Subject: Serving robot in costume for our restaurant customers

We lease equipment to themed and family restaurants. Waiters there walk kilometres each shift, and children love a character at the table. We want a restaurant delivery robot that carries food on three trays and wears an inflatable costume. We would take 3,000 a year and need a production cost near 2,400 euros each, tooling included.

Each tray carries 10 kg, with a flat area of at least 340 by 420 mm and room for glasses 175 mm tall. Staff must be able to take the trays off for washing, and the costume off for a change of theme, without tools. The robot must work dressed or undressed.

Without the costume it should stay within 560 mm wide and 630 mm deep. Dressed, it must pass a 900 mm aisle, stand no higher than 2.25 m and weigh less than 45 kg, so that two people can lift it into a van.

It drives at 1.2 m/s on tiles and wood, crosses sills up to 8 mm and climbs 1 in 12 ramps with full trays. It works 12 hours on one charge and recharges from a plug or by driving itself onto a dock.

It finds its own way among people and chair legs and must notice a step down in front of it. Staff choose a table by touch or by voice in a noisy room. Anyone nearby can stop it by hand. Fully loaded on a level floor, it must then stop from full speed within 0.8 m, even if the software has hung or the battery has failed.

Drinks will be spilled. A glass emptied over the base must not put it out of service. Worn parts should be replaceable at the restaurant with hand tools.

## Design

The load sets the drive, so I start there. I allow 39 kg for the robot and 0.75 kg for the costume. With 30 kg of food that makes 69.75 kg, or 684 N. On a 1 in 12 ramp gravity takes 684 × 0.083 = 57 N, a gentle 0.5 m/s² start takes 35 N, and rolling at about 2% takes 14 N: 106 N in all. On 165 mm tyres each of two wheels needs 53 × 0.0825 = 4.4 N m, and 1.2 m/s is 139 rpm.

**Grip when the load nearly doubles**

Two driven wheels on the middle line let the robot turn on the spot, with castors at the corners. Six wheels on a rigid frame are cheapest, but a driven wheel hangs free over the first dip. Sprung driven wheels follow the floor, but their force stays roughly constant. If the springs press with 170 N, which the empty robot can spare, the laden ramp start needs a friction of about 0.6. That is too much for wet tiles.

Instead, each driven wheel shares a rocking carrier with a front castor. The pivot lies 80 mm ahead of the drive axle. The trailing castor touches the floor 86 mm ahead of the pivot, so the tyre takes 86/166, or 52%, of what the pivot carries. Grip now grows with the load. I estimate 300 N on the two tyres when laden, and the ramp start then needs a friction of about a third. The carrier rocks 5.5 degrees each way between rubber buffers, which moves the tyre 8 mm up or down against the frame. No springs are needed, and the frame stands firmly on the pivot shaft and two rear castors.

A gearmotor would have about 46 mm to lie in between battery cradle and carrier. A hub motor uses the room inside the wheel and saves two reducers, which helps the cost. Its rating is 6.5 N m against the 4.4 needed; I estimate its peak at 13. The axle stands still and is hollow, so the leads leave through it. Two sealed bearings, 6202 and 6003, carry the drum.

The carrier is a symmetric A380 die casting, so one die serves both sides. Its axle seat is open below: four screws and a steel bar hold the motor, which drops out for service. Both carriers turn on one 16 mm hardened shaft in composite bushes.

**A mast that narrows at its feet**

The trays hang between two uprights that lean back 6.5 degrees, which frees more of the upper trays' sides toward the guest. The inner faces stand 406 mm apart at the feet, which makes the uprights deeper there within the base's width, and 430 mm apart higher up, for wider trays. A straight extrusion cannot make that step and would need separate bosses. At 6,000 a year, a die casting gives the step, ribs, bosses and cable channel in one shot, and one die again serves both sides.

Laden, the robot tips at an estimated 123 N of sideways push on the crossbar, so the frame never meets much more. I design for 125 N. If one upright took it alone, the bending moment just above the thickened foot would be 125 N × 0.735 m = 92 N m. The channel's section modulus there is about 1.2 cm³, which gives about 80 MPa, roughly half of A380's yield. A bent steel foot with two gussets leads this into the deck, and a 4.76 mm steel beam joins the tops and carries the head.

The trays are PC-ABS mouldings with closed floors, ribbed below. At the top tray the load's centre lies 92 mm ahead of the upright: 100 N × 0.092 m, shared by two brackets, is 4.6 N m each. Two M5 screws 56 mm apart take it with 82 N apiece. Even at the front edge over one bracket, the load gives 100 × 0.337 / 0.056 = 600 N, against over 3 kN for an M5 in shear. Four knurled screws under each tray turn by hand. The two upper trays are 420 mm wide and the lowest 400. One common size would save a mould; I spend it on 20 mm more width for two of the three.

**Seeing out of a closed base**

A lidar looks through a 20 mm slot round the front. It sees legs, but not a step down, so two small depth cameras look 25 degrees down through the same slot. With a 60 degree field their lower edge points 55 degrees down. From 173 mm high it meets the floor 121 mm ahead of the lens, about 0.1 m ahead of the skirt. A third depth camera looks forward and up, for table edges. The head holds a 10.1 inch touchscreen, six microphones and an upward camera.

For the costume, a fan-blown suit over the mast would cover the trays, and even a 10 W fan would use 120 Wh a shift. I buy a sealed 2 m PVC figure and tie it behind the uprights with two ribbons. It hides much of the upward camera's view, so a dressed robot navigates by lidar.

**Stopping without software**

A mechanical brake in each hub would hold on ramps, but costs two more mechanisms. As drawn, the turning wheels power their own electrical brake: 3.5 A at about 1.08 N m per amp gives 3.8 N m, or 46 N per tyre. Two tyres slow 69.75 kg at 1.3 m/s², which takes about 0.55 m from 1.2 m/s. One contact of the stop button drops the drive relays and releases the brakes to act by hardware alone. A release switch at the back frees the wheels for pushing.

**Power, cables and order of building**

I estimate an average of 53 W, so 12 hours take 636 Wh. The bought pack of 25.2 V and 25.6 Ah holds 645 Wh. It lies low between the rear castors and slides out through a rear door, which also carries the two docking contacts. The charging socket sits above.

Motor leads hang in loops for the rocking. Power and stop wires climb one upright, the screen's data cable the other, with a plug pair at the foot of the first.

The floor plate, deck and the base's brackets are laser-cut steel, bent where needed. The tray brackets, at 18,000 a year, are stamped, and the covers are moulded ABS. The floor plate takes carriers, posts and cradle, then skirt and deck go on, and castors, motors and lidar go in from below. Boards and cameras follow, then uprights, crossbar, head, battery, covers and trays. The top cover is split between the uprights, so each half slides off with the mast standing. A gutter under that seam drains past the deck.

**Check against the brief**

- Trays: 10 kg each, met at the brackets' screws; the sag of the plastic floors is to be tested. Smallest flat area 374 by 464 mm, met. Lowest clear height 198 mm, from mat to screw heads, met.
- Trays and costume off without tools: met.
- Size undressed: 508 mm wide, 567 mm deep over trays and docking contacts, met.
- Dressed: about 770 mm wide and 2,016 mm high, met. Turning on the spot sweeps about 1.1 m, so it cannot turn round in a 900 mm aisle and must back out of one that is closed ahead.
- Mass: 39.75 kg estimated as drawn, met on paper; the larger pack, the new brakes and the larger base must stay within the 5 kg left. To be weighed.
- Speed: at 139 rpm the motors generate about 1.08 × 14.5 = 16 V, under the pack's 25.2 V, met. Ramp torque: 4.4 N m of the rated 6.5, met; grip for the ramp start, a friction of about a third, is to be tested. Sills: to be tested; I expect 10 mm to need a friction near 0.6, so a dry floor, and 8.4 N m a wheel, which only the estimated peak covers. If 8 mm fails on damp tiles, the front castors must grow.
- Twelve hours: to be tested with a new pack; an aged one misses it. The margin is about 1%, with nothing for ageing. I allow 10 W more for holding the new brakes open. A pack that may fade to 80% then needs 63 × 12 / 0.8 = 945 Wh, about 2 kg more; the draw is to be measured first.
- Plug and dock charging: both inlets provided; the dock itself is still to be designed. Driving onto the dock is to be tested, dressed too, because the figure's legs hang behind the contacts on both sides.
- Choosing a table by touch: screen provided. Finding its way dressed and undressed, noticing steps, voice in noise: to be tested once the software is written. Nothing looks backward when it reverses: a rear sensor is needed, where the figure leaves its view free.
- Stop within 0.8 m: 0.55 m calculated as drawn. The new brakes need 0.56 m at 75 kg, and 0.12 m more if they take 0.1 s to close. Either way the tyres need a friction of about 0.33; to be tested, on wet tiles too.
- Stop by anyone nearby: partly missed. The button is in view from straight ahead, but the head hides it from the front right, and the figure from behind and, with one arm, from the left. More stop buttons in series with it must cover those sides, dressed too.
- Spilled glass: to be tested; the slot, the vents and the gaps round the uprights stay open.
- Hand-tool service: met for castors, with four screws each, and for the battery, with four in all. To be tested for motors: four screws free one, but its cable's plugs must be fitted on site, above the deck. A worn tyre is vulcanised on, so its drum is changed with it. That takes a mandrel to lead the magnets over the stator; unless this works on site, the whole motor must be the spare part.
- Cost: not costed. Shared dies, direct drive and springless carriers serve it; the second tray mould does not.

Some weak spots I do not accept. The brake does not hold: on 5 degrees the laden robot creeps at about 0.2 m/s, or 0.4 without a battery, so it must not be left on a ramp. In place of the electrical brake, each drive wheel needs a spring-applied one of 4 N m with a hand release; at 45 kg plus full trays, holding takes 75 × 9.81 × 0.083 / 2 × 0.0825 = 2.5 N m. Only 12 mm lie free between carrier and hub cover, so the wheels must move outward to make room for it. Hard braking downhill, or food stacked far forward, can lift the rear castors. Empty, it tips at about 69 N sideways on the crossbar, and with its wheels held, 28 N forward on the head lifts the rear castors. Both carriers must move forward whole, and wheels and castors apart, as far as 560 by 630 mm allows, with the larger pack low at the back as ballast. The new tipping pushes, the uprights under them, and the grip on ramps and sills are to be worked out.

None of this is in the model that follows, nor are the larger pack, the rear sensor and the further stop buttons, and its release waits for all of it. Mass is then to be recalculated, the cost worked out against the 2,400 euros, and the robot pushed, empty and laden.

design.py (build123d, millimetres) builds the pieces and their assembly, and ends with product, the parts list, where each made piece names the folder of its shop programs. Its other words: bodies: what moves as one, the first standing still; joins: how the copies of a body hold; joints: a tree, each at 0 in the pose drawn; stops: copies that meet at the end of a range; rolls: how it runs on the floor; order: each copy with the way it comes from, and how far; show: about six seconds of the product at work; along: threaded on before the wire is fixed; carries: the load of its use; yearly: how many are made in a year; spec: the ratings, loads, sizes and flows of such a product; drives: what moves each axis; tools: tool points with their payload; harnesses: wires and cables with their ends, holds and runs, cut to length. Part 1 of 4:

FILE: design.py
"""Three-tray serving robot with two hub motors on rocking carriers, carrying an inflatable figure. Its front is -y, its left side +x."""

import math
from functools import cache

from build123d import *


# Sheet gauges and usual holes
GA16, GA14, GA13, GA12, GA11, PLATE = 1.52, 1.9, 2.28, 2.66, 3.04, 4.76
CLEAR = {3: 3.4, 4: 4.5, 5: 5.5, 6: 6.6, 8: 9}
PILOT = {2.2: 1.7, 2.9: 2.3, 3.5: 2.8}  # for thread-forming screws
CLINCH = {3: (4.2, 6.3, 1.5), 4: (5.4, 7.9, 2), 5: (6.4, 8.7, 2), 6: (8.7, 11, 4)}  # self-clinching nuts: shank, body, height
SEAM, BELT_GAP, COVER_HOLE = 0.5, 0.8, 5.2  # covers are set on their M4 screws
SHUT_OFF = 3  # degrees that an edge leans where the halves of a mould shut on each other
GATE_ROOM, GATE_SINK = 11, 0.8  # width and depth of the room left for a neighbour's gate vestige

# Base covers
BASE_W, BASE_D, FRONT_R, REAR_R, BASE_BOW, BASE_DRAFT = 508, 560, 120, 170, 1200, 2.5
WALL = 3
SKIRT_Z, SLOT_Z, BELT_Z, EAVE_Z, TOP_Z = 30, 152, 172, 250, 260
CROWN_SLOPE = 50
SLOT_END_Y, SLOT_R = -148, 8
LIP_H = 4
BAND_TOP_Z = 251.7
BAND_END = [(-42, BELT_Z), (-86, 240), (-91, TOP_Z)]  # y, z of the pale band's front edge
CAMERA_AT, CAMERA_TILT = (0, -255, 241), 30
RECESS_Z, RECESS_W = 222, 104
WINDOW_W, WINDOW_H, WINDOW_T = 72, 23, 2
DOOR_W, DOOR_H = 156, 105
SLEEVE_D, BAND_FLANK_Y = 6, 96
DOOR_SCREWS = [(-55, 24), (55, 24)]  # on the rear face, from the skirt's lower edge
CONTACTS, CONTACT_L, CONTACT_W, CONTACT_T, CONTACT_PITCH = (54, 80), 100, 12.7, 5, 70
CONTACT_SCREWS = [(x, v) for v in CONTACTS for x in (-CONTACT_PITCH / 2, CONTACT_PITCH / 2)]
BAND_SCREWS = [(-68, 178), (68, 178)]
SWITCH_AT, SOCKET_AT, RELEASE_AT = (-25, 192), (25, 192), (25, 162)
SWITCH_HOLE, SOCKET_HOLE, RELEASE_HOLE = 23, 20.2, 15  # round rocker switches, GX20 socket
COVER_POSTS = [(side * x, y) for x, y in ((152, -205), (152, -120), (152, 125), (95, 228)) for side in (1, -1)]  # inboard of the tray brackets
COVER_POST_H = 60
GUTTER_L, GUTTER_W, GUTTER_H, GUTTER_WALL, GUTTER_DRAFT = 398, 7, 5.5, 2.5, 1  # under the seam of the top
SEAL_H, SEAL_T, SEAL_GAP = 4, 3, 2  # foam, squeezed by a third
VENT, VENT_X, VENT_Z = (20, 3), range(46, 143, 8), 234  # slots in the back

# Frame: x, and s up along the leaning uprights
LEAN, FRAME_Y = 6.5, -43
FRAME_D, FRAME_T, TRIM_T, CAST_WALL = 90, 27, 2.5, 3.5
NARROW_X, WIDE_X = 203, 215
FLARE_X = WIDE_X + FRAME_T
FOOT_S, FLARE_S, KNEE_S, NECK_S, UPRIGHT_TOP_S, SHOULDER_S = 194, (262, 305), (386, 416), (938, 970), 1040, 1062
FOOT_BOLTS = [(y, s) for s in (212, 238) for y in (-28, 28)]
FOOT_DOWELS, DOWEL_D, DOWEL_L = [(-34, 225), (34, 225)], 5, 10
DOWEL_TIGHT, DOWEL_FREE, DOWEL_SLOT = DOWEL_D - 0.02, DOWEL_D + 0.03, DOWEL_D + 1  # in the upright, in the foot bracket, and its slot's length
CORE_BOLTS, CORE_SEAT_X, CORE_T = [(0, 990), (0, 1022)], 219.2, PLATE
TRIM_SCREW_S, TRIM_SCREW_HOLE = (360, 500, 700, 900), 3.9
UPRIGHT_RIB_S = (272, 465, 650, 880)
CABLE_Y, CABLE_PITCH = 14, 140
CABLE_MOUNT_S = range(295, NECK_S[0], CABLE_PITCH)
ARCH_TOP_S = 1136
ARCH = [(NARROW_X + FRAME_T, SHOULDER_S), (208, 1090), (124, ARCH_TOP_S)]
SOFFIT = [(NARROW_X, UPRIGHT_TOP_S), (202, 1050), (191, 1061), (125, 1067), (80, 1046)]
SCOOP = [(131, 1156), (97, 1074), (72, 1055)]
CHIN_Y, CHIN_X = -73, (75, 128)
ARCH_SCREWS, ARCH_SCREW_S = [(-150, 28), (150, 28)], 1095
STOP_AT, STOP_HOLE = (105, 22), 16.2  # 16 mm stop button on the left shoulder, where it is seen past the head from straight ahead

# Head: x, v up from its lower edge, w forward from its back
HEAD_W, HEAD_H, HEAD_T, HEAD_R, HEAD_WALL = 190, 288, 44, 34, 2.5
HEAD_Y, HEAD_S, HEAD_TILT, HEAD_SPLIT = -26, 1058, 3, 30
GLASS_W, GLASS_H, GLASS_T, GLASS_V = 152, 234, 1, 138
PANEL_W, PANEL_H = 143, 225  # 10.1 inch, 16:10
HEAD_BOLTS = [(x, v) for v in (25, 58) for x in (-60, 60)]
HEAD_PORTS, HEAD_PORT_D = [(-30, 42), (30, 42)], 26
HEAD_GATE = (0, 60)
HEAD_SCREWS = [(x, v) for v in (105, 240) for x in (-82, 82)]
MIC_V, MIC_X, MIC_SCREW_X, MIC_GAP = 268, (-50, -30, -10, 10, 30, 50), 40, 5
GASKET_T, GASKET_GAP = 2, 1.35  # foam, squeezed by a third
EYE_W, EYE_V, EYE_SCREW_X, EYE_SEAT = 18, 268, 16, 10  # upward camera

# Trays
TRAY_D, TRAY_R, TRAY_Y, TRAY_FLARE = 490, 62, -44, 20
TRAY_W, LOW_TRAY_W = 420, 400
TRAY_Z = (320, 542, 796)
TRAY_RIM, TRAY_LIP, TRAY_RIB, TRAY_RIM_Y = 20, 7, 8, 180
TRAY_BOSS_IN, TRAY_BOSS_Y, TRAY_BOSS_D, TRAY_INSERT = 30, 112, 10, (5, 6)  # blind bosses under the closed floor, for M4 inserts
BRACKET_W, BRACKET_Y, BRACKET_SCREW_Y, BRACKET_SCREW_Z = 42, (-212, 87), 28, 6  # short enough for the tumbler
MAT_T, MAT_IN = 1.5, 13

# Chassis
FLOOR_Z, DECK_Z = 35, 182  # top of the bottom plate, underside of the deck
UNDERSIDE, DECK_TOP = FLOOR_Z - GA11, DECK_Z + GA12
DECK_W, DECK_D, DECK_R, DECK_NOTCH = 394, 520, 105, (39, -236)
POSTS, POST_D = [(x, y) for y in (-104, 124) for x in (186, -186)], 15.875
POST_TAP, POST_DRILL = 15, 20
FOOT_Y, FOOT_H, FOOT_REACH, FOOT_TOE, FOOT_FLANGE = 63, 69, 88, 18, 21
FOOT_SCREWS = [(x, y) for y in (-75, 75) for x in (124, 184)]
GUSSET_PORT, WEB_PORT_S = (27, 25), 222  # cable ways: height and reach on a gusset, place on the web
BAY, WHEEL_SLOT = (62, 56), (72, 170)
CASTOR_D, CASTOR_W, CASTOR_H, CASTOR_TRAIL = 65, 22, 88, 24
CASTOR_PLATE, CASTOR_HOLES = (60, 60, 2.5), (46, 46)
CARRIER_X, FRONT_CASTOR_Y = 138, -190
FRONT_CASTORS = [(side * (CARRIER_X + CASTOR_HOLES[0] / 2), FRONT_CASTOR_Y) for side in (1, -1)]
CUPS = [(142, 188), (-142, 188)]  # of the rear castors, as far into the corners as they go
CASTORS = FRONT_CASTORS + CUPS
CUP_R, CUP_TOP_R, CUP_WALL, CUP_LUG_R, CUP_LUG_T, CUP_BOSS_H = 61, 47, 3, 72, 6.5, 12
CASTOR_BOSS_H, CUP_TAP, CUP_DRILL = 6, 8.5, 11.5
CUP_TOP = CASTOR_H + CUP_WALL
SKIRT_POSTS = [(68, -180), (-68, -180)]
SKIRT_SEATS = [*[(x, y, FLOOR_Z + COVER_POST_H) for x, y in SKIRT_POSTS], *[(x, y, CUP_TOP + CUP_BOSS_H) for x, y in CUPS]]
BATTERY, BATTERY_Y, BATTERY_PLAY = (140, 240, 76), 95, 1
PAD_T, PAD_GAP = 6, 4  # foam, squeezed by a third
BATTERY_END = BATTERY_Y + BATTERY[1] / 2
CRADLE_SCREWS = [(x, y) for y in (-5, 75) for x in (85, -85)]
RETAINER_SCREWS = [(x, BATTERY_END + 30) for x in (45, -45)]
LIDAR_Y, LIDAR_Z, LIDAR_WAY = -228, 104, (102, 60)
LIDAR_SCREWS = [(x, LIDAR_Y + y) for y in (-20, 20) for x in (34, -34)]
LIDAR_FEET = [(x, LIDAR_Y + y) for y in (-18, 18) for x in (61, -61)]
CAMERA_FEET, CAMERA_BACK, CAMERA_SCREW_X = [(30, -208), (-30, -208)], 31, 22.5
FLOOR_EYE, FLOOR_EYE_AT, FLOOR_EYE_TILT = (60, 16, 12), (72, -258, 173), 25  # floor cameras; they hang 5 over the lidar's plane
FLOOR_EYE_SCREWS, FLOOR_EYE_FEET, FLOOR_EYE_NECK = [(-22, -2), (22, -2)], [(-9, -226), (9, -226)], 32
SPEAKERS, SPEAKER_PITCH = [(115, -190), (-115, -190)], 42
GROMMETS, GROMMET_HOLE = [(70, 0), (-70, 0), (30, -45)], 22
DECK_MOUNTS = [(96, 86, 10), (148, 101, 350), (-138, -102, 165), (-100, 70, 245), (-52, 65, 260), (-52, -35, 270), (85, -75, 295), (-85, -70, 245), (-22, 76, 175),
               (108, -226, 340), (-108, -226, 200)]  # tie mounts: x, y, way of the cable
REAR_MOUNTS = [(-4, 120), (20, 120), (-36, 120)]  # on the skirt, over the door

# Suspension: on each side a carrier rocks on a cross shaft, and shares its load between the drive wheel and the front castor
TRACK, WHEEL_D, TYRE_W = 400, 165, 46
AXLE_Z = WHEEL_D / 2
PIVOT_Y, PIVOT_Z, ROCK = -80, 140, 5.5  # degrees each way: a tyre stands 12 mm over or under its castors
PIVOT_D, PIVOT_BORE, PIVOT_PLAY, PIVOT_TAP, THRUST_WASHER, END_WASHER = 16, 16.03, 0.5, 20, (30, 17, 3), (24, 8.4, 2)  # linear shaft 16 g6
BUSH_OD, BUSH_L, BUSH_FLANGE_D, BUSH_FLANGE_T = 18, 12, 24, 1  # flanged composite bush, seat 18 H7
CARRIER_W, CARRIER_WALL, CARRIER_Z, CARRIER_DRAFT, POCKET_DRAFT = 38, 4, 77, 1, 1.5
BARREL_R, BARREL_L, SPOT_D = 13.5, 35, 25  # round the shaft, between its spot faces
CARRIER_NOSE, CARRIER_BACK, CARRIER_WAIST = 100, 142, 116  # heights at the castor, at the barrel and over the axle
SADDLE_Y, SADDLE_R = 27, 14.5
PIVOT_POST, PIVOT_POST_PITCH = (19.05, 31.75, DECK_Z - FLOOR_Z), 18
PIVOT_POST_X = CARRIER_X - BARREL_L / 2 - BUSH_FLANGE_T - THRUST_WASHER[2] - PIVOT_POST[0] / 2
PIVOT_END = CARRIER_X + BARREL_L / 2 + BUSH_FLANGE_T + PIVOT_PLAY
BUFFER_Y, BUFFER_D, BUFFER_H, BUFFER_TAP = 54, 25, 30, 8
AXLE_D, AXLE_FLAT = 16, 6.5
CLAMP, CLAMP_HOLES = (38.1, 50, 9.525), (17, 31)  # screws at 4 N m

# Hub motor: radii, and a outward along the axle from the tyre's middle
DRUM_R, FLANGE_R, MAGNET_R, SEAT_R, HUB_R, BOLT_R = 61, 67, 57, (35 - 0.016) / 2, 22, 62  # seats 35 N7: the outer rings turn under the load
DRUM_FACE, DRUM_END, DRUM_WALL, FLANGE_T, SPIGOT_H = -27, 23, 3.5, 4, 3
STACK = (-12, 13)
OUTER_BEARING, INNER_BEARING = (15, 26), (-37, -27)  # 6202 and 6003
AXLE_END, AXLE_BORE, AXLE_SLOT_A, AXLE_SLOT = -84, 9, -13, (18, 9.525)
END_FLOAT = 0.2
# Diameter, where it ends. The inner rings stand still and slide on g6 seats; the stator's seat is knurled
AXLE_STEPS = [(AXLE_D - 0.03, -42), (16.99, INNER_BEARING[1]), (22, 1), (20.03, OUTER_BEARING[0] - END_FLOAT), (14.99, OUTER_BEARING[1])]
MANDREL_TAP, MANDREL_DRILL = 10, 14  # M6 in the axle's tip
HUB_END, HUB_CAP_D, HUB_CAP_H = 31, 22, 4
FLAT_END, AXLE_BORE_END, SPIGOT_R = -42.5, -10, MAGNET_R - 0.02
STATOR_R, STATOR_BORE_R, TEETH, MAGNETS, BACK_IRON = 51, 30, 27, 30, 3
HALL_A, HALL_R, HALL_SPAN, HALL_SCREW_R, HALL_SCREW_ANGLE = -19, (27, 55.5), 110, 33, 42
HALL_SENSE_R, CODE_R = 50, 46  # the latches face the magnets across 0.7 mm, in about 0.5 T; 2048 lines at 180 an inch
LATCH, LATCH_PITCH, LATCH_HOLE = (1.52, 4, 3.15), 1.27, 0.75  # flat TO-92
LATCH_ANGLES = [k * 3 * 360 / TEETH for k in (-1, 0, 1)]  # every third slot: 120 electrical degrees
CODE_SEAT_R, CODE_BORE_R, CODE_T = 54, 42, 3
CAST_STOCK = 0.5

# Circuit boards: length, width
PCB_T, PCB_EDGE, STANDOFF_H = 1.6, 5, 10
PCB_Z = DECK_Z + STANDOFF_H
POWER_PCB, POWER_AT = (170, 116), (0, 150)
CONTROL_PCB, CONTROL_AT = (84, 70), (0, 25)
DRIVER_PCB, DRIVER_X = (100, 104), 132
COMPUTER, COMPUTER_AT = (130, 90), (0, -125)
SINK, SINK_Y, SINK_TAP = (76, 56, 22), -8, 8
FAN_S, FAN_T, FAN_PITCH, FAN_BORE, FAN_HUB, FAN_STRUT = 50, 15, 40, 47.2, 25, 2.2
MIC_PCB = (116, 22)
CONTROL_PINS = "+5V GND +AUX VOLTS SOCKET_V DOCK_V PILOT HALT ENABLE BYPASS STOP DRIVE_V BMS_TX BMS_RX COIL FREE"
CAN_PINS, BMS_PINS = "CANH CANL GND +AUX COIL FREE", "GND BMS_TX BMS_RX"

# Inflatable figure: x, y, z of each section, half width
FIGURE_HEAD_AT = (26, 285, 1515)
FIGURE_HEAD = [(0, 0), (128, 40), (205, 145), (247, 310), (199, 430), (110, 484), (0, 501)]  # radius, height
FIGURE_TORSO = [(20, 312, 622, 70, 10), (20, 312, 665, 125, 62), (20, 310, 730, 160, 93), (20, 306, 800, 160, 102), (18, 296, 885, 148, 100), (15, 285, 975, 143, 100), (15, 275, 1105, 154, 105),
                (14, 266, 1235, 170, 112), (10, 262, 1320, 180, 114), (10, 260, 1388, 172, 106), (12, 261, 1435, 132, 88), (18, 264, 1475, 77, 66), (22, 270, 1520, 53, 52), (25, 278, 1580, 45, 45)]
FIGURE_LIMBS = [
    [(-15, 305, 850, 50, 50), (-42, 308, 760, 84, 84), (-77, 311, 660, 90, 90), (-130, 320, 525, 89, 89), (-183, 330, 390, 89, 89), (-228, 340, 262, 89, 89), (-246, 340, 185, 87, 87),
     (-257, 326, 110, 65, 65), (-263, 308, 62, 36, 36), (-265, 301, 45, 10, 10)],
    [(55, 305, 850, 50, 50), (85, 308, 760, 84, 84), (132, 314, 625, 92, 92), (175, 322, 495, 90, 90), (225, 332, 365, 89, 89), (268, 340, 255, 89, 89), (286, 340, 185, 87, 87),
     (297, 326, 110, 65, 65), (303, 308, 62, 36, 36), (305, 301, 45, 10, 10)],
    [(-90, 262, 1345, 48, 48), (-170, 252, 1352, 54, 54), (-245, 227, 1332, 53, 53), (-293, 192, 1275, 52, 52), (-310, 160, 1213, 51, 51), (-313, 128, 1150, 47, 46), (-313, 103, 1098, 60, 45),
     (-313, 86, 1060, 79, 43), (-314, 75, 1032, 80, 32), (-315, 69, 1016, 66, 10)],
    [(110, 262, 1322, 48, 48), (195, 250, 1322, 52, 52), (250, 213, 1290, 52, 52), (262, 165, 1232, 50, 50), (254, 112, 1184, 52, 52), (240, 52, 1150, 50, 46), (226, 2, 1116, 62, 44),
     (219, -24, 1082, 79, 42), (218, -37, 1054, 78, 32), (218, -43, 1038, 62, 10)],
]
FIGURE_THUMBS = [
    [(222, -12, 1105, 24, 24), (185, -10, 1117, 22, 22), (155, -6, 1127, 14, 14), (136, -3, 1133, 4, 4)],
    [(-310, 70, 1062, 24, 24), (-275, 45, 1056, 24, 24), (-250, 24, 1051, 17, 17), (-236, 12, 1048, 5, 5)],
]
FIGURE_WELDS, WELD_FIN = [(2, 4), (3, 4)], 2  # limb and section of the seam round each forearm
FIGURE_SKIN = 2
RIBBON_S, RIBBON_W, RIBBON_T = (777, 757), 14, 0.5

UP = (Align.CENTER, Align.CENTER, Align.MIN)
DOWN = (Align.CENTER, Align.CENTER, Align.MAX)
FRAME = Pos(0, FRAME_Y, 0) * Rot(-LEAN, 0, 0)
HEAD_IN_FRAME = Pos(0, HEAD_Y, HEAD_S) * Rot(90 - HEAD_TILT, 0, 0)
HEAD = FRAME * HEAD_IN_FRAME
REAR = Pos(0, BASE_D / 2, SKIRT_Z) * Rot(0, 0, 180) * Rot(90 - BASE_DRAFT, 0, 0)
FLANKS = [Pos(side * BASE_W / 2, BAND_FLANK_Y, SKIRT_Z) * Rot(0, 0, side * 90) * Rot(90 - BASE_DRAFT, 0, 0) * Pos(0, BAND_SCREWS[0][1]) for side in (1, -1)]
BAND_FIXINGS = [*[REAR * Pos(at) for at in BAND_SCREWS], *FLANKS]
FOOT = Plane((NARROW_X, 0, DECK_TOP), x_dir=(0, -1, 0), z_dir=(-1, 0, 0)).location
CAMERA = Pos(CAMERA_AT) * Rot(90 - CAMERA_TILT, 0, 0)
FLOOR_CAMERA = Pos(0, *FLOOR_EYE_AT[1:]) * Rot(90 + FLOOR_EYE_TILT, 0, 0) * Pos(0, 0, -FLOOR_EYE[2])  # its back, in its bracket's axes
MOTOR = Plane((TRACK / 2, 0, AXLE_Z), x_dir=(0, 1, 0), z_dir=(1, 0, 0)).location
PIVOT = Pos(0, PIVOT_Y, PIVOT_Z)
SIDES = [Rot(0, 0, 0), Rot(0, 0, 180)]  # left, right
PIVOT_ENDS = [PIVOT * Rot(0, 90, 0), PIVOT * Rot(0, -90, 0)]  # z runs outward from the middle


# ---------------------------------------------------------------- shared features


def tan(degrees):
    return math.tan(math.radians(degrees))


def cos(degrees):
    return math.cos(math.radians(degrees))


def polar(radius, degrees):
    return radius * cos(degrees), radius * cos(degrees - 90)


def both_sides(half):
    """A symmetric outline from the points of its +x half."""
    return [*half, *[(-x, y) for x, y in reversed(half)]]


def beside(points, by):
    """The parallel of an open polyline, to the left of its way."""
    normals = [(Vector(b) - Vector(a)).normalized().rotate(Axis.Z, 90) for a, b in zip(points, points[1:])]
    moved = [Vector(p) + (a + b) * (by / (1 + a.dot(b))) for p, a, b in zip(points, normals[:1] + normals, normals + normals[-1:])]
    return [(p.X, p.Y) for p in moved]


def outline(points, radius=0):
    """A polygon with rounded corners."""
    if sum(a[0] * b[1] - a[1] * b[0] for a, b in zip(points, [*points[1:], points[0]])) < 0:
        points = points[::-1]
    with BuildSketch() as sketch:
        Polygon(*points, align=None)
        if radius:
            fillet(sketch.vertices(), radius)
    return sketch.sketch


def prism(plane, points, reach=600, radius=0):
    """An outline drawn through to both sides of its plane."""
    with BuildPart() as part:
        extrude(plane * outline(points, radius), reach, both=True)
    return part.part


def wedge(plane, width, z0, z1):
    """A prism that is so wide at z0, and narrows toward z1 at the angle of a shut-off."""
    return prism(plane, both_sides([(width / 2, z0), (width / 2 - abs(z1 - z0) * tan(SHUT_OFF), z1)]))


def turned(points, blends=(), radius=1):
    """A profile of (radius, z) revolved about z, with the corners in blends rounded."""
    with BuildPart() as part:
        with BuildSketch(Plane.XZ) as profile:
            add(outline(points))
            for corner in blends:
                fillet(profile.vertices().sort_by_distance((*corner, 0))[0], radius)
        revolve(axis=Axis.Z)
    return part.part


def peg(d, height, draft=1):
    """A drafted boss or core pin, d across at z = 0, that narrows toward its height (up or down)."""
    return turned([(0, 0), (d / 2, 0), (d / 2 - abs(height) * tan(draft), height), (0, height)])


def cast_boss(d, height, draft):
    """A peg with a blend at its root, for die castings."""
    r = d / 2
    return turned([(0, -0.5), (r + 2, -0.5), (r + 2, 0), (r, 0), (r - height * tan(draft), height), (0, height)], [(r, 0)])


def blind_m4(tapped, drilled):
    """A blind M4 hole that runs up from z = 0."""
    return turned([(0, 0), (2, 0), (2, tapped), (1.65, tapped), (1.65, drilled), (0, drilled + 1)])


def rib(length, root, height, draft=1):
    """A drafted rib along x that stands on z = 0."""
    with BuildPart() as part:
        with BuildSketch():
            Rectangle(length, root)
        extrude(amount=height, taper=draft)
    return part.part


def ridges(body, least=45):
    """The edges at which a body's faces turn outward by more than that angle. Those of a room are its shell's inside corners."""
    sides = {}
    for face in body.faces():
        for edge in face.edges():
            sides.setdefault(edge, []).append((face.normal_at(edge @ 0.5), edge % 0.5))
    return [edge for edge, pair in sides.items() for (a, along), (b, _) in zip(pair, pair[1:]) if a.get_angle(b) > least and a.cross(b).dot(along) > 0]


def folded(points, t):
    """The section of a bent sheet that lies to the left of a polyline; inside radius one thickness."""
    far = beside(points, t)
    with BuildSketch() as section:
        add(outline([*points, *reversed(far)]))
        for a, b, c, opposite in zip(points, points[1:], points[2:], far[1:]):
            turns_left = (Vector(b) - Vector(a)).cross(Vector(c) - Vector(b)).Z > 0
            for corner, radius in zip((opposite, b) if turns_left else (b, opposite), (t, 2 * t)):
                fillet(section.vertices().sort_by_distance((*corner, 0))[0], radius)
    return section.sketch


# ---------------------------------------------------------------- base covers


def base_plan(inset):
    """The footprint: straight sides and back, a bowed front."""
    with BuildSketch() as plan:
        with Locations((0, -10)):
            Rectangle(BASE_W - 2 * inset, BASE_D + 20 - 2 * inset)
        with Locations((0, BASE_BOW - BASE_D / 2)):
            Circle(BASE_BOW - inset, mode=Mode.INTERSECT)
        fillet(plan.vertices().group_by(Axis.Y)[0], FRONT_R - inset)
        fillet(plan.vertices().group_by(Axis.Y)[-1], REAR_R - inset)
    return plan.sketch


def base_section(inset, z):
    return Plane.XY.offset(z) * base_plan(inset + (z - SKIRT_Z) * tan(BASE_DRAFT))


@cache
def base_body(inset, z0, z1):
    with BuildPart() as body:
        extrude(base_section(inset, z0), z1 - z0, taper=BASE_DRAFT)
    return body.part


@cache
def crowned_body(inset, z0):
    """The upper base with its sloping edge."""
    eave = EAVE_Z - inset * tan(CROWN_SLOPE / 2)
    with BuildPart() as body:
        add(base_body(inset, z0, eave))
        extrude(base_section(inset, eave), TOP_Z - inset - eave, taper=CROWN_SLOPE)
        fillet(body.edges().group_by(Axis.Z)[-1], 12 - inset)
    return body.part


def well(seat, grow, bore=12, floor=WALL):
    """The room of a screw well whose floor stands on a seat at that height, grown into its wall."""
    z = seat + floor - grow
    return turned([(0, z), (bore / 2 + grow, z), (bore / 2 + grow + 80 * tan(1.5), z + 80), (0, z + 80)])


def skirt_body(inset):
    """The skirt's outside, or with an inset the room in it. The step at the front is the lidar slot."""
    with BuildPart() as body:
        add(base_body(inset, SKIRT_Z - 2 * inset, BELT_Z - inset))
        step = beside([(-400, SLOT_Z), (SLOT_END_Y, SLOT_Z), (SLOT_END_Y + 10, BELT_Z + 40)], -inset)
        add(prism(Plane.YZ, [*step, (-400, BELT_Z + 40)], radius=SLOT_R + inset), mode=Mode.SUBTRACT)
        with Locations(*SKIRT_SEATS):
            add(well(0, inset), mode=Mode.SUBTRACT)
        if inset:
            fillet([e for e in ridges(body.part) if e.center().Z > SKIRT_Z], inset / 2)
    return body.part


def door_opening(reach=1):
    with BuildPart() as opening:
        with BuildSketch(Plane(REAR).offset(reach)):
            RectangleRounded(DOOR_W, 2 * DOOR_H, 10)
        extrude(amount=-reach - WALL - 0.1)
    return opening.part


def make_skirt():
    with BuildPart() as skirt:
        add(skirt_body(0))
        add(skirt_body(WALL), mode=Mode.SUBTRACT)
        with Locations(Pos(0, BASE_D / 2 - (BELT_Z - SKIRT_Z) * tan(BASE_DRAFT), BELT_Z) * Rot(180, 0, 0)):  # pocket under the rear band's gate
            add(rib(GATE_ROOM, 2 * WALL + SEAM, GATE_SINK, 3), mode=Mode.SUBTRACT)
        with BuildPart():  # lip that locates the upper covers
            add(base_body(WALL + SEAM, BELT_Z, BELT_Z + LIP_H - 1))
            extrude(Plane.XY.offset(BELT_Z) * base_plan(11.5), LIP_H, mode=Mode.SUBTRACT)
            split(bisect_by=Plane.XZ.offset(-SLOT_END_Y - 10), keep=Keep.BOTTOM)
        with Locations((0, 0, BELT_Z)):  # stub of the sprue
            add(peg(6, LIP_H - 1, 2))
        with BuildSketch(Plane.XY.offset(SLOT_Z - 10)):  # ways for drive units, rear leads, lidar and its lead
            with Locations((143, 10), (-143, 10)):
                RectangleRounded(178, 254, 12)
            with Locations((0, 240)):
                RectangleRounded(110, 40, 10)
            with Locations((0, LIDAR_Y)):
                Circle(30)
            with Locations(GROMMETS[2]):
                Circle(16)
        extrude(amount=40, mode=Mode.SUBTRACT)
        with Locations(*[Pos(x, 267.5, BELT_Z - 1) * Rot(180, 0, 90) for x in (-64, 64)]):  # ribs behind the door
            add(rib(11, 2.2, 48, 0.5))
        add(door_opening(), mode=Mode.SUBTRACT)
        with Locations(*SKIRT_SEATS):
            Cylinder(2.5, 4 * WALL, mode=Mode.SUBTRACT)
    return skirt.part


def camera_recess(grow):
    """The scoop in the front edge whose slanted back carries the depth camera's window."""
    _, y, z = CAMERA_AT
    back = [(y + (h - z) * tan(CAMERA_TILT), h) for h in (RECESS_Z, TOP_Z + 20)]
    side = beside([(-300, RECESS_Z - 6), *back], -grow)
    with BuildPart() as recess:
        add(prism(Plane.YZ, [*side, (-300, TOP_Z + 20)]))
        add(prism(Plane.XZ, both_sides([(RECESS_W / 2 - 5 + grow, RECESS_Z - 20), (RECESS_W / 2 + 15 + grow, RECESS_Z + 60)])), mode=Mode.INTERSECT)
    return recess.part


def camera_opening(reach=20):
    with BuildPart() as opening:
        with BuildSketch(Plane.XZ.offset(-CAMERA_AT[1] + reach)):
            with Locations((0, CAMERA_AT[2] - 1)):
                grow = reach * tan(1)
                RectangleRounded(WINDOW_W - 8 + 2 * grow, 13 + 2 * grow, 3 + grow)
        extrude(amount=-reach - 10, taper=1)
    return opening.part


def cover_body(inset):
    with BuildPart() as body:
        add(crowned_body(inset, BELT_Z + BELT_GAP - 2 * inset))
        add(camera_recess(inset), mode=Mode.SUBTRACT)
        with Locations(*COVER_POSTS):
            add(well(DECK_TOP + COVER_POST_H, inset, 10), mode=Mode.SUBTRACT)
        if inset:
            fillet([e for e in ridges(body.part) if e.center().Z > BELT_Z], inset / 2)
    return body.part


def band_zone(grow):
    """Where the pale band takes the place of the top cover's wall."""
    (y0, z0), (y1, z1), top = BAND_END
    edge = beside([(2 * y0 - y1, 2 * z0 - z1), (y1, z1), top], grow)
    with BuildPart() as zone:
        add(prism(Plane.YZ, [*edge, (400, TOP_Z), (400, 100)]))
        add(base_body(WALL + grow, SKIRT_Z, TOP_Z + 10), mode=Mode.SUBTRACT)
    return zone.part


def upright_notches():
    """The ways for the uprights through the top cover's edges."""
    y = FRAME_Y + TOP_Z * tan(LEAN) - 0.5
    with BuildPart() as notch:
        with BuildSketch(Plane.XY.offset(TOP_Z + 2)):
            with Locations((NARROW_X + 29, y), (-NARROW_X - 29, y)):
                RectangleRounded(60, FRAME_D + 5, 3)
        extrude(amount=-18, taper=2)
    return notch.part


@cache
def top_cover():
    with BuildPart() as cover:
        add(cover_body(0))
        add(cover_body(WALL), mode=Mode.SUBTRACT)
        add(band_zone(SEAM), mode=Mode.SUBTRACT)
        add(upright_notches(), mode=Mode.SUBTRACT)
        add(camera_opening(), mode=Mode.SUBTRACT)
        with Locations(*[(x, y, DECK_TOP + COVER_POST_H) for x, y in COVER_POSTS]):
            Cylinder(CLEAR[4] / 2, 4 * WALL, mode=Mode.SUBTRACT)
    return cover.part


def cover_half(side):
    """The top parts between the uprights, so that each half slides off with the frame in place"""
    with BuildPart() as half:
        add(top_cover())
        split(bisect_by=Plane((0, side * SEAM / 2, 0), z_dir=(0, side, 0)), keep=Keep.TOP)
    return half.part


def gutter(grow, length=GUTTER_L):
    """The room in the gutter, grown into its wall. Its open ends lean."""
    top = TOP_Z - WALL
    with BuildPart() as room:
        with Locations(Pos(0, (GUTTER_W - SEAM) / 2, top) * Rot(180, 0, 0)):
            add(rib(length + 2, GUTTER_W + 2 * grow, GUTTER_H + grow, GUTTER_DRAFT))
        fillet(room.edges().filter_by(Axis.X).group_by(Axis.Z)[0], GUTTER_WALL / 2 + grow)
        add(wedge(Plane.XZ, length, top, top - 2 * GUTTER_H), mode=Mode.INTERSECT)
    return room.part


def make_front_cover():
    with BuildPart() as cover:
        add(cover_half(-1))
        add(gutter(GUTTER_WALL))  # carries the rear cover's edge, and drains past the deck into the wheel wells
        add(gutter(0, GUTTER_L + 2), mode=Mode.SUBTRACT)
        fillet(cover.edges().filter_by(Axis.X).sort_by_distance((0, -SEAM / 2 - GUTTER_WALL, TOP_Z - WALL))[0], GUTTER_WALL / 2)
    return cover.part


def make_rear_cover():
    with BuildPart() as cover:
        add(cover_half(1))
        with BuildPart() as tongue:  # dips into the gutter and squeezes the seal
            with Locations(Pos(0, SEAL_GAP + (1.8 - SEAM) / 2, TOP_Z - WALL) * Rot(180, 0, 0)):
                add(rib(GUTTER_L, 1.8, GUTTER_H - SEAM, 0.5))
            chamfer(tongue.edges().group_by(Axis.Z)[0].sort_by(Axis.Y)[0], 1)
        fillet(cover.edges().filter_by(Axis.X).sort_by_distance(tongue.faces().sort_by(Axis.Z)[-1].center())[:2], WALL / 4)
    return cover.part


def make_cover_seal():
    with BuildPart() as seal:
        Box(GUTTER_L - 1, SEAL_H, SEAL_T, align=UP)
    return seal.part


def band_hole(place, d, reach=0):
    """Level, whatever the wall's draft."""
    return place * Pos(0, 0, -WALL / 2) * Rot(BASE_DRAFT, 0, 0) * Pos(0, 0, -WALL) * peg(d, 2 * WALL + reach, 0)


BAND_HOLES = [(REAR * Pos(SWITCH_AT), SWITCH_HOLE), (REAR * Pos(SOCKET_AT), SOCKET_HOLE), (REAR * Pos(RELEASE_AT), RELEASE_HOLE), *[(place, COVER_HOLE) for place in BAND_FIXINGS]]


def vents(reach=0):
    """Warm air leaves here; it comes in by the lidar slot and round the deck."""
    depth = 30 + reach
    with BuildPart() as slots:
        with BuildSketch(Plane.XZ.offset(-BASE_D / 2 - reach)):
            with Locations(*[(side * x, VENT_Z) for x in VENT_X for side in (1, -1)]):
                SlotOverall(*[size + 2 * depth * tan(1) for size in VENT], rotation=90)
        extrude(amount=depth, taper=1)
    return slots.part


def make_rear_band():
    with BuildPart() as band:
        add(crowned_body(0, BELT_Z))
        add(band_zone(0), mode=Mode.INTERSECT)
        split(bisect_by=Plane.XY.offset(BAND_TOP_Z), keep=Keep.BOTTOM)
        add([band_hole(*hole) for hole in BAND_HOLES], mode=Mode.SUBTRACT)
        add(vents(), mode=Mode.SUBTRACT)
    return band.part


def make_battery_door():
    """Closes the battery's way and carries the docking contacts"""
    with BuildPart() as door:
        with BuildSketch():
            RectangleRounded(DOOR_W - 1, 2 * DOOR_H - 1, 9.5)
            split(bisect_by=Plane.XZ, keep=Keep.BOTTOM)
        extrude(amount=-WALL)
        with Locations(*[Pos(x, 66, -WALL) * Rot(180, 0, 90) for x in (-56, 0, 56)]):
            add(rib(54, 1.8, 5))
        with Locations(*DOOR_SCREWS):
            Hole(COVER_HOLE / 2)
        with Locations(*CONTACT_SCREWS):  # brass sleeves keep the plastic out of the electric joint
            Hole(SLEEVE_D / 2 + 0.1)
    return door.part


def make_dock_contact():
    with BuildPart() as contact:
        Box(CONTACT_L, CONTACT_W, CONTACT_T, align=UP)
        with GridLocations(CONTACT_PITCH, 0, 2, 1):
            Hole(4 / 2)  # M4
    return contact.part


def make_camera_window():
    with BuildPart() as window:
        with BuildSketch():
            RectangleRounded(WINDOW_W, WINDOW_H, 6)
        extrude(amount=WINDOW_T)
    return window.part


# ---------------------------------------------------------------- uprights and crossbar


def inner_x(s):
    """Where an upright's inner face lies."""
    return WIDE_X if KNEE_S[1] <= s <= NECK_S[0] else NARROW_X


def inner_line(out=0):
    return [(inner_x(s) + out, s) for s in (100, *KNEE_S, *NECK_S, 1200)]


def outer_line(out=0):
    """The trim's outer face, which flares to the base's side at the foot."""
    return [(FLARE_X + out, 100), (FLARE_X + out, FLARE_S[0]), (NARROW_X + FRAME_T + out, FLARE_S[1]), *inner_line(FRAME_T + out)[1:]]


def tray_screw_s(z):
    return (z + BRACKET_SCREW_Z) / cos(LEAN)


def on_web(y, s, out=CAST_WALL):
    """A place in the upright's channel, z pointing outward."""
    return Plane((inner_x(s) + out, y, s), x_dir=(0, 1, 0), z_dir=(1, 0, 0)).location


def upright_body(inset, top):
    """The drafted channel, or with an inset the room in it, open toward +x. The room has the greater draft"""
    reach, draft = 70, SHUT_OFF if inset else 1.5
    grow = (reach - FRAME_T) * tan(draft) - inset
    with BuildPart() as body:
        with BuildSketch(Plane.YZ.offset(NARROW_X + reach)):
            with Locations((0, (FOOT_S + top) / 2)):
                Rectangle(FRAME_D + 2 * grow, top - FOOT_S + 2 * grow)
        extrude(amount=-reach - 5, taper=draft)
        add(prism(Plane.XZ, [*inner_line(inset), (300, 1200), (300, 100)]), mode=Mode.INTERSECT)
        fillet([e for e in body.edges() if e.center().X < WIDE_X + 5 and abs(e.center().Y) > 30], 4 - 0.7 * inset)
    return body.part


def cable_window():
    """Where the head's cables enter the channel"""
    with BuildPart() as window:
        with BuildSketch(Plane(on_web(0, 228, CAST_WALL + 1))):
            RectangleRounded(30, 50, 8)
        extrude(amount=-CAST_WALL - 2, taper=5)
    return window.part


TRAY_BOSSES = [(y, tray_screw_s(z)) for z in TRAY_Z for y in (-BRACKET_SCREW_Y, BRACKET_SCREW_Y)]
TRAY_BOSS_H, CORE_BOSS_H = 5, CORE_SEAT_X - NARROW_X - CAST_WALL


def upright_casting():
    with BuildPart() as casting:
        add(upright_body(0, UPRIGHT_TOP_S))
        add(upright_body(CAST_WALL, UPRIGHT_TOP_S + 60), mode=Mode.SUBTRACT)
        add(prism(Plane.XZ, [*outer_line(-TRIM_T), (400, 1200), (400, 100)]), mode=Mode.SUBTRACT)
        with Locations(*[on_web(0, s, CAST_WALL - 0.5) for s in UPRIGHT_RIB_S]):
            add(rib(FRAME_D - 5, 3, 5, 3))
        with Locations(*[on_web(y, s) for y, s in TRAY_BOSSES]):
            add(cast_boss(10.5, TRAY_BOSS_H, 3))
        with Locations(*[on_web(y, s) for y, s in CORE_BOLTS]):
            add(cast_boss(12, CORE_BOSS_H, 3))
        for places, d, height in ((TRAY_BOSSES, 3.8, TRAY_BOSS_H), (CORE_BOLTS, 4.6, CORE_BOSS_H)):  # cored for the tap drills
            with Locations(*[on_web(y, s, CAST_WALL + height) for y, s in places]):
                add(peg(d, -height, 2), mode=Mode.SUBTRACT)
        add(cable_window(), mode=Mode.SUBTRACT)
    return casting.part


def make_upright():
    with BuildPart() as upright:
        add(upright_casting())
        for places, d in ((FOOT_BOLTS, CLEAR[6]), (FOOT_DOWELS, DOWEL_TIGHT), (TRAY_BOSSES, 5), (CORE_BOLTS, 6), ([(0, s) for s in TRIM_SCREW_S], TRIM_SCREW_HOLE)):  # 5 and 6 are tapped
            with Locations(*[on_web(y, s) for y, s in places]):
                Cylinder(d / 2, 30, mode=Mode.SUBTRACT)
    return upright.part


def make_left_trim():
    half = FRAME_D / 2 + 0.5
    sill = [(y, (BAND_TOP_Z + 2.3) / cos(LEAN) + y * tan(LEAN)) for y in (-74, half)]
    with BuildPart() as trim:
        add(prism(Plane.XZ, [*outer_line(), *reversed(outer_line(-TRIM_T))]))
        add(prism(Plane.YZ, [*sill, (half, SHOULDER_S), (-half, SHOULDER_S), (-half, KNEE_S[0] - 10), (-54, 290)], radius=1), mode=Mode.INTERSECT)
        boss = FRAME_T - TRIM_T - CAST_WALL
        with Locations(*[on_web(0, s, FRAME_T - TRIM_T) for s in TRIM_SCREW_S]):
            add(peg(7, -boss, 0.5))
        with Locations(*[on_web(0, s) for s in TRIM_SCREW_S]):
            add(peg(PILOT[3.5], boss, 0.5), mode=Mode.SUBTRACT)
    return trim.part


def make_right_trim():
    with BuildPart() as trim:
        add(make_left_trim())
        mirror(about=Plane.YZ, mode=Mode.REPLACE)
    return trim.part


def arch_plan(inset, half_width=NARROW_X + FRAME_T - TRIM_T - 0.5):
    """The crossbar seen from above, with its chin under the head; it widens upward."""
    height = 130
    grow = (height - 10) * tan(1) - inset
    half, end = FRAME_D / 2 - 0.5 + grow, half_width + grow
    plan = both_sides([(CHIN_X[0] + grow / 4, CHIN_Y - grow), (CHIN_X[1] + grow / 4, -half), (end, -half), (end, half)])
    with BuildPart() as body:
        extrude(Plane.XY.offset(UPRIGHT_TOP_S - 10 + height) * outline(plan), -height, taper=1)
    return body.part


@cache
def under_arch(depth):
    """All that lies deeper than this under the crossbar's top and the head's scoop."""
    top = beside([(ARCH[0][0] + 5, SHOULDER_S - 90), *ARCH, (0, ARCH_TOP_S)], depth)[:-1]
    dip = beside([*SCOOP, (0, SCOOP[-1][1])], depth)[:-1]
    with BuildPart() as body:
        add(prism(Plane.XZ, both_sides(top), 150))
        fillet([e for e in body.edges().filter_by(Axis.Y) if abs(e.center().Z - ARCH[1][1]) < 5], 30 - depth)
        with BuildPart(mode=Mode.SUBTRACT) as scoop:
            add(prism(Plane.XZ, both_sides(dip), 200))
            fillet([e for e in scoop.edges().filter_by(Axis.Y) if e.center().Z < 1100], 30 + depth)
            split(bisect_by=Plane(HEAD_IN_FRAME).offset(-depth), keep=Keep.TOP)
            if not depth:  # behind the head
                fillet(scoop.faces().sort_by(Axis.Y)[-1].edges(), TRIM_T / 2)
        if depth >= TRIM_T:  # the cap's inside corners
            fillet([e for e in ridges(body.part) if abs(e.center().Y) < 100 and e.center().Z > ARCH_SCREW_S], TRIM_T / 2)
    return body.part


def over_soffit(depth):
    """All that lies higher than this over the crossbar's underside, whose creases are blended"""
    line = beside([(NARROW_X + 3, UPRIGHT_TOP_S - 30), *SOFFIT[1:], (0, SOFFIT[-1][1])], -depth)[:-1]
    with BuildPart() as body:
        add(prism(Plane.XZ, both_sides([(300, 1200), (300, line[0][1]), *line]), 150, 0 if depth else TRIM_T / 2))
    return body.part


def arch_room(inset):
    with BuildPart() as room:
        add(arch_plan(inset, 280) if inset else arch_plan(0))
        add(over_soffit(inset), mode=Mode.INTERSECT)
        with Locations(*[Pos(x, y, ARCH_SCREW_S) * Rot(180, 0, 0) for x, y in ARCH_SCREWS]):
            add(well(0, inset, 9, TRIM_T), mode=Mode.SUBTRACT)
        if inset:
            knee, low = SOFFIT[2][0], UPRIGHT_TOP_S - 20
            width = FRAME_D - 1 - 2 * (inset - (SHOULDER_S - UPRIGHT_TOP_S) * tan(1))
            with BuildPart(mode=Mode.SUBTRACT):  # the walls thicken downward at the open ends
                add(prism(Plane.XZ, [(knee, SHOULDER_S), (300, SHOULDER_S), (300, low), (knee, low)], FRAME_D))
                add(wedge(Plane.YZ, width, SHOULDER_S, low), mode=Mode.SUBTRACT)
                mirror(about=Plane.YZ)
            fillet([e for e in ridges(room.part, 20) if abs(e.center().X) < WIDE_X and UPRIGHT_TOP_S - 5 < e.center().Z < ARCH_TOP_S], inset / 2)
    return room.part


def make_crossbar_shell():
    with BuildPart() as shell:
        add(arch_room(0))
        add(arch_room(TRIM_T), mode=Mode.SUBTRACT)
        add(under_arch(TRIM_T + 0.1), mode=Mode.INTERSECT)
        split(bisect_by=Plane.XY.offset(UPRIGHT_TOP_S), keep=Keep.TOP)
        with Locations(*[(x, y, ARCH_SCREW_S) for x, y in ARCH_SCREWS]):
            Cylinder(TRIM_SCREW_HOLE / 2, 4 * TRIM_T, mode=Mode.SUBTRACT)
    return shell.part


def head_holes(bolt_d=CLEAR[5]):
    """The pattern of bolts and cable ports between head and crossbar."""
    with BuildSketch() as holes:
        with Locations(*HEAD_BOLTS):
            Circle(bolt_d / 2)
        with Locations(*HEAD_PORTS):
            Circle(HEAD_PORT_D / 2)
    return holes.sketch


def scoop_holes(reach=0):
    """The same pattern, square to the uprights, and a hole for the vestige of the head shell's sprue"""
    with BuildPart() as pins:
        for places, d in ((HEAD_BOLTS, CLEAR[5]), (HEAD_PORTS, HEAD_PORT_D), ([HEAD_GATE], GATE_ROOM)):
            with Locations(*[HEAD_IN_FRAME * Pos(x, v, -TRIM_T / 2) * Rot(HEAD_TILT, 0, 0) * Pos(0, 0, -TRIM_T) for x, v in places]):
                Cylinder(d / 2, 2 * TRIM_T + reach, align=UP)
    return pins.part


def make_crossbar_cap():
    with BuildPart() as cap:
        add(under_arch(0))
        add(under_arch(TRIM_T), mode=Mode.SUBTRACT)
        add(arch_plan(-0.5, 260), mode=Mode.INTERSECT)
        split(bisect_by=Plane.XY.offset(SHOULDER_S + SEAM), keep=Keep.TOP)
        with BuildPart():  # screw bosses
            with Locations(*[(x, y, ARCH_SCREW_S + 40) for x, y in ARCH_SCREWS]):
                add(peg(7.4, -40, 0.5))
            add(under_arch(TRIM_T / 2), mode=Mode.INTERSECT)
        with Locations(*[(x, y, ARCH_SCREW_S) for x, y in ARCH_SCREWS]):
            add(peg(PILOT[3.5], 22, 0.5), mode=Mode.SUBTRACT)
        add(scoop_holes(), mode=Mode.SUBTRACT)
        with Locations((*STOP_AT, ARCH_TOP_S)):
            Cylinder(STOP_HOLE / 2, 4 * TRIM_T, mode=Mode.SUBTRACT)
    return cap.part


def make_crossbar_core():
    """The steel beam that joins the uprights and carries the head, in the head's axes"""
    x, front = CORE_SEAT_X + CORE_T, -TRIM_T
    with BuildPart() as core:
        extrude(Plane.XZ * folded([(x, -42), (x, front), (-x, front), (-x, -42)], CORE_T), 100, both=True)
        add(prism(Plane.XY, both_sides([(76, -5), (124, 14), (193, 7), (207.1, -7.5), (207.1, -80), (230, -80), (230, 13), (120, 73)]), radius=3), mode=Mode.INTERSECT)
        with BuildPart(mode=Mode.SUBTRACT):  # the upper edge falls on through the bends, under the cap's shoulders
            for along, angle, v in ((-16, 0, 33), (0, 0, 14), (0, 30, 11.5), (0, 60, 9), (0, 90, 6.5), (40, 90, 6.5)):
                with BuildSketch(Plane(Pos(x - 2 * CORE_T, v, front - 2 * CORE_T) * Rot(0, angle, 0) * Plane.YZ.offset(along).location)):
                    add(outline([(0, 2), (30, 2), (30, 3 * CORE_T), (0, 3 * CORE_T)]))
            loft(ruled=True)
            mirror(about=Plane.YZ)
        extrude(head_holes(CLINCH[5][0]), -10, mode=Mode.SUBTRACT)
        with Locations(*[HEAD_IN_FRAME.inverse() * Pos(0, y, s) * Rot(0, 90, 0) for y, s in CORE_BOLTS]):
            Cylinder(CLEAR[6] / 2, 3 * x, mode=Mode.SUBTRACT)
    return core.part

# ---------------------------------------------------------------- head


def head_half(inset, depth, edge, past=0):
    """One half of the head from the split: forward for a positive depth, back for a negative one."""
    way = math.copysign(1, depth)
    with BuildPart() as body:
        with BuildSketch(Plane((0, HEAD_H / 2, HEAD_SPLIT - way * past), x_dir=(1, 0, 0), z_dir=(0, 0, way))):
            RectangleRounded(HEAD_W - 2 * inset, HEAD_H - 2 * inset, HEAD_R - inset)
        extrude(amount=abs(depth) - inset + past, taper=2)
        fillet(body.edges().group_by(Axis.Z)[-1 if way > 0 else 0], edge - inset)
    return body.part


def head_shell_body(inset):
    with BuildPart() as body:
        add(head_half(inset, -HEAD_SPLIT, 6, inset))
        with Locations(*[Pos(x, v, HEAD_SPLIT - 2) * Rot(180, 0, 0) for x, v in HEAD_SCREWS]):
            add(well(0, 0.8 * inset, 7, 0.8 * HEAD_WALL), mode=Mode.SUBTRACT)
    return body.part


def eye_opening(reach=1):
    with BuildPart() as opening:
        with BuildSketch(Plane.XZ.offset(-HEAD_H - reach)):
            with Locations((0, EYE_W)):
                Circle(6)
        extrude(amount=reach + HEAD_WALL + 1)
    return opening.part


def make_head_shell():
    with BuildPart() as shell:
        add(head_shell_body(0))
        add(head_shell_body(HEAD_WALL), mode=Mode.SUBTRACT)
        with Locations(*[(x, EYE_V, HEAD_WALL) for x in (-EYE_SCREW_X, EYE_SCREW_X)]):
            add(peg(6.2, EYE_SEAT - HEAD_WALL))
        with Locations(*[(x, EYE_V, EYE_SEAT) for x in (-EYE_SCREW_X, EYE_SCREW_X)]):
            add(peg(PILOT[2.9], HEAD_WALL - EYE_SEAT - 0.5, 0.5), mode=Mode.SUBTRACT)
        extrude(head_holes(), 2 * HEAD_WALL, both=True, mode=Mode.SUBTRACT)
        with Locations(*HEAD_SCREWS):
            Hole(CLEAR[3] / 2)
        add(eye_opening(), mode=Mode.SUBTRACT)
    return shell.part


def bezel_body(inset):
    return head_half(inset, HEAD_T - HEAD_SPLIT, 5, inset)


def make_head_bezel():
    inside = HEAD_T - HEAD_WALL
    with BuildPart() as bezel:
        add(bezel_body(0))
        add(bezel_body(HEAD_WALL), mode=Mode.SUBTRACT)
        with BuildSketch(Plane.XY.offset(HEAD_T)):  # rebate for the glass
            with Locations((0, GLASS_V)):
                RectangleRounded(GLASS_W + 1, GLASS_H + 1, 6.5)
        extrude(amount=-GLASS_T, mode=Mode.SUBTRACT)
        with BuildSketch(Plane.XY.offset(HEAD_T)):
            with Locations((0, GLASS_V)):
                RectangleRounded(PANEL_W + 1, PANEL_H + 1, 1.5)
        extrude(amount=-2 * HEAD_WALL, mode=Mode.SUBTRACT)
        with Locations(*[(x, MIC_V, inside) for x in MIC_X]):  # a sound duct to each microphone
            add(peg(4.6, GASKET_GAP - MIC_GAP))
            Cylinder(0.8, 2 * MIC_GAP, mode=Mode.SUBTRACT)
        with Locations(*[(x, v, inside) for x, v in HEAD_SCREWS]):  # bosses for M3 inserts
            add(peg(8.4, HEAD_SPLIT - 2 - inside, 0.5))
        with Locations(*[(x, v, HEAD_SPLIT - 2) for x, v in HEAD_SCREWS]):
            add(peg(4, inside - HEAD_SPLIT + 2, 0.5), mode=Mode.SUBTRACT)
        with Locations(*[(x, MIC_V, inside) for x in (-MIC_SCREW_X, MIC_SCREW_X)]):
            add(peg(4.8, -MIC_GAP))
        with Locations(*[(x, MIC_V, inside - MIC_GAP) for x in (-MIC_SCREW_X, MIC_SCREW_X)]):
            add(peg(PILOT[2.2], MIC_GAP + 0.8, 0.5), mode=Mode.SUBTRACT)
    return bezel.part


def make_head_bracket():
    """Spreads the bolts' load over the back of the head"""
    with BuildPart() as bracket:
        with BuildSketch():
            with Locations((0, 88)):
                RectangleRounded(144, 150, 12)
            with Locations((0, 112)):
                RectangleRounded(60, 60, 20, mode=Mode.SUBTRACT)
            add(head_holes(), mode=Mode.SUBTRACT)
        extrude(amount=GA14)
    return bracket.part


def make_mic_gasket():
    with BuildPart() as gasket:
        with BuildSketch():
            Circle(4.25)
            Circle(1, mode=Mode.SUBTRACT)
        extrude(amount=GASKET_T)
    return gasket.part


# ---------------------------------------------------------------- trays


def tray_dish(width, inset):
    """The flared dish, its floor's top at z = 0."""
    top = TRAY_RIM + 2
    grow = 2 * tan(TRAY_FLARE) - inset / cos(TRAY_FLARE)
    with BuildPart() as dish:
        with BuildSketch(Plane((0, 0, top), x_dir=(1, 0, 0), z_dir=(0, 0, -1))):
            RectangleRounded(width + 2 * grow, TRAY_D + 2 * grow, TRAY_R + grow)
        extrude(amount=top + WALL - inset, taper=TRAY_FLARE)
        fillet(dish.edges().group_by(Axis.Z)[0], 5 - inset)
    return dish.part


def under_rim(depth=0):
    """The rim is high along the sides and low at both ends."""
    half = [(400, -60), (400, TRAY_LIP - depth), (TRAY_RIM_Y + 16, TRAY_LIP - depth), (TRAY_RIM_Y, TRAY_RIM - depth)]
    return prism(Plane.YZ, both_sides(half), radius=8)


def tray_bosses(inner):
    return [(x, y) for x in (inner - TRAY_BOSS_IN, TRAY_BOSS_IN - inner) for y in (-TRAY_BOSS_Y, TRAY_BOSS_Y)]


def tray(width, inner):
    rail = inner - TRAY_BOSS_IN + 10
    with BuildPart() as part:
        add(tray_dish(width, 0))
        add(tray_dish(width, WALL), mode=Mode.SUBTRACT)
        add(under_rim(), mode=Mode.INTERSECT)
        with Locations(*[Pos(0, y, -WALL) * Rot(180, 0, 0) for y in range(-180, 181, 40)]):
            add(rib(2 * rail + 6, 1.8, TRAY_RIB))
        with Locations(*[Pos(k * rail / 2, 0, -WALL) * Rot(180, 0, 90) for k in range(-2, 3)]):
            add(rib(390, 1.8, TRAY_RIB))
        with Locations(*[(x, y, -WALL) for x, y in tray_bosses(inner)]):
            add(peg(TRAY_BOSS_D, -TRAY_RIB))
        with Locations(*[(x, y, -WALL - TRAY_RIB) for x, y in tray_bosses(inner)]):
            add(peg(TRAY_INSERT[0], TRAY_RIB, 0), mode=Mode.SUBTRACT)
    return part.part


def make_tray():
    return tray(TRAY_W, WIDE_X)


def make_low_tray():
    return tray(LOW_TRAY_W, NARROW_X)


def mat(width):
    with BuildPart() as part:
        with BuildSketch():
            RectangleRounded(width - 2 * MAT_IN, TRAY_D - 2 * MAT_IN, TRAY_R - MAT_IN)
        extrude(amount=MAT_T)
    return part.part


def make_mat():
    return mat(TRAY_W)


def make_low_mat():
    return mat(LOW_TRAY_W)


def upright_y(z):
    """The upright's middle at the screws of the tray whose floor lies at z."""
    return FRAME_Y + (z + BRACKET_SCREW_Z) * tan(LEAN)


def make_left_tray_bracket():
    """Its origin is on the upright's inner face, level with the tray's floor. Each level has its own pair of holes."""
    under, (front, rear) = -WALL - TRAY_RIB - GA13, BRACKET_Y
    with BuildPart() as bracket:
        extrude(Plane.XZ * folded([(-BRACKET_W, under), (0, under), (0, 30)], GA13), 250, both=True)
        add(prism(Plane.YZ, [(front, -30), (rear, -30), (rear, 4), (45, 18), (-45, 18), (front, 4)], radius=4), mode=Mode.INTERSECT)
        with Locations(*[Pos(0, 0, BRACKET_SCREW_Z) * Rot(-LEAN, 0, 0) * Pos(0, y, 0) * Rot(0, 90, 0) for y in (-BRACKET_SCREW_Y, BRACKET_SCREW_Y)]):
            Cylinder(CLEAR[5] / 2, 10, mode=Mode.SUBTRACT)
        with Locations(*[(-TRAY_BOSS_IN, TRAY_Y + y - upright_y(z), under) for z in TRAY_Z for y in (-TRAY_BOSS_Y, TRAY_BOSS_Y)]):
            Cylinder(COVER_HOLE / 2, 10, mode=Mode.SUBTRACT)
    return bracket.part


def make_right_tray_bracket():
    with BuildPart() as bracket:
        add(make_left_tray_bracket())
        mirror(about=Plane.YZ, mode=Mode.REPLACE)
    return bracket.part


# ---------------------------------------------------------------- inflatable figure


def smooth(rows, steps=2):
    """More rows, on a Catmull-Rom curve through the given ones."""
    padded = [[2 * a - b for a, b in zip(rows[0], rows[1])], *rows, [2 * a - b for a, b in zip(rows[-1], rows[-2])]]
    return [[b + t * (c - a + t * (2 * a - 5 * b + 4 * c - d + t * (3 * (b - c) + d - a))) / 2 for a, b, c, d in zip(*padded[k:k + 4])]
            for k in range(len(rows) - 1) for t in (i / steps for i in range(steps))] + [rows[-1]]


def air_chamber(rows, inset=0, level=False):
    rows = smooth(rows)
    centres = [Vector(*row[:3]) for row in rows]
    run = centres[-1] - centres[0]
    across = Vector(0, 0, 1) if abs(run.X) > abs(run.Z) else Vector(1, 0, 0)
    with BuildPart() as chamber:
        for k in reversed(range(len(rows))):
            way = Vector(0, 0, 1) if level else (centres[min(k + 1, len(rows) - 1)] - centres[max(k - 1, 0)]).normalized()
            across = (across - way * across.dot(way)).normalized()
            end = (k == 0) - (k == len(rows) - 1)
            with BuildSketch(Plane(centres[k] + way * (end * inset), x_dir=across, z_dir=way)):
                with BuildLine():
                    Spline(*[((rows[k][3] - inset) * cos(a), (rows[k][4] - inset) * cos(a - 90)) for a in range(90, 450, 30)], periodic=True)
                make_face()
        loft()
    return chamber.part


@cache
def figure_body(inset):
    x, y, z = FIGURE_HEAD_AT
    height = FIGURE_HEAD[-1][1]
    shrink = 1 - 2 * inset / height
    head = [(r * shrink, h * shrink) for r, h in FIGURE_HEAD]
    with BuildPart() as body:
        with BuildSketch(Plane((x, y, z + inset), x_dir=(0, 1, 0), z_dir=(1, 0, 0))):
            with BuildLine():
                Spline(*head, tangents=[(1, 0), (-1, 0)], tangent_scalars=[1, 1])
                Line(head[-1], head[0])
            make_face()
        revolve(axis=Axis(FIGURE_HEAD_AT, (0, 0, 1)))
        add(air_chamber(FIGURE_TORSO, inset, level=True))
        for rows in FIGURE_LIMBS + ([] if inset else FIGURE_THUMBS):
            add(air_chamber(rows, inset))
    return body.part


def make_figure():
    x, y, z, _, depth = FIGURE_TORSO[6]
    with BuildPart() as figure:
        add(figure_body(0))
        with Locations(Pos(x + 40, y + depth - 8, z) * Rot(-90, 0, 0)):  # air valve
            Cylinder(9, 24)
        for limb, k in FIGURE_WELDS:
            before, section, after = FIGURE_LIMBS[limb][k - 1:k + 2]
            with Locations(Plane(section[:3], z_dir=Vector(after[:3]) - Vector(before[:3])).location):
                Cylinder(section[3] + WELD_FIN, FIGURE_SKIN)
        add(figure_body(FIGURE_SKIN), mode=Mode.SUBTRACT)
    return figure.part


@cache
def figure_skin_points():
    return (FRAME.inverse() * figure_body(0)).tessellate(0.1, 0.15)
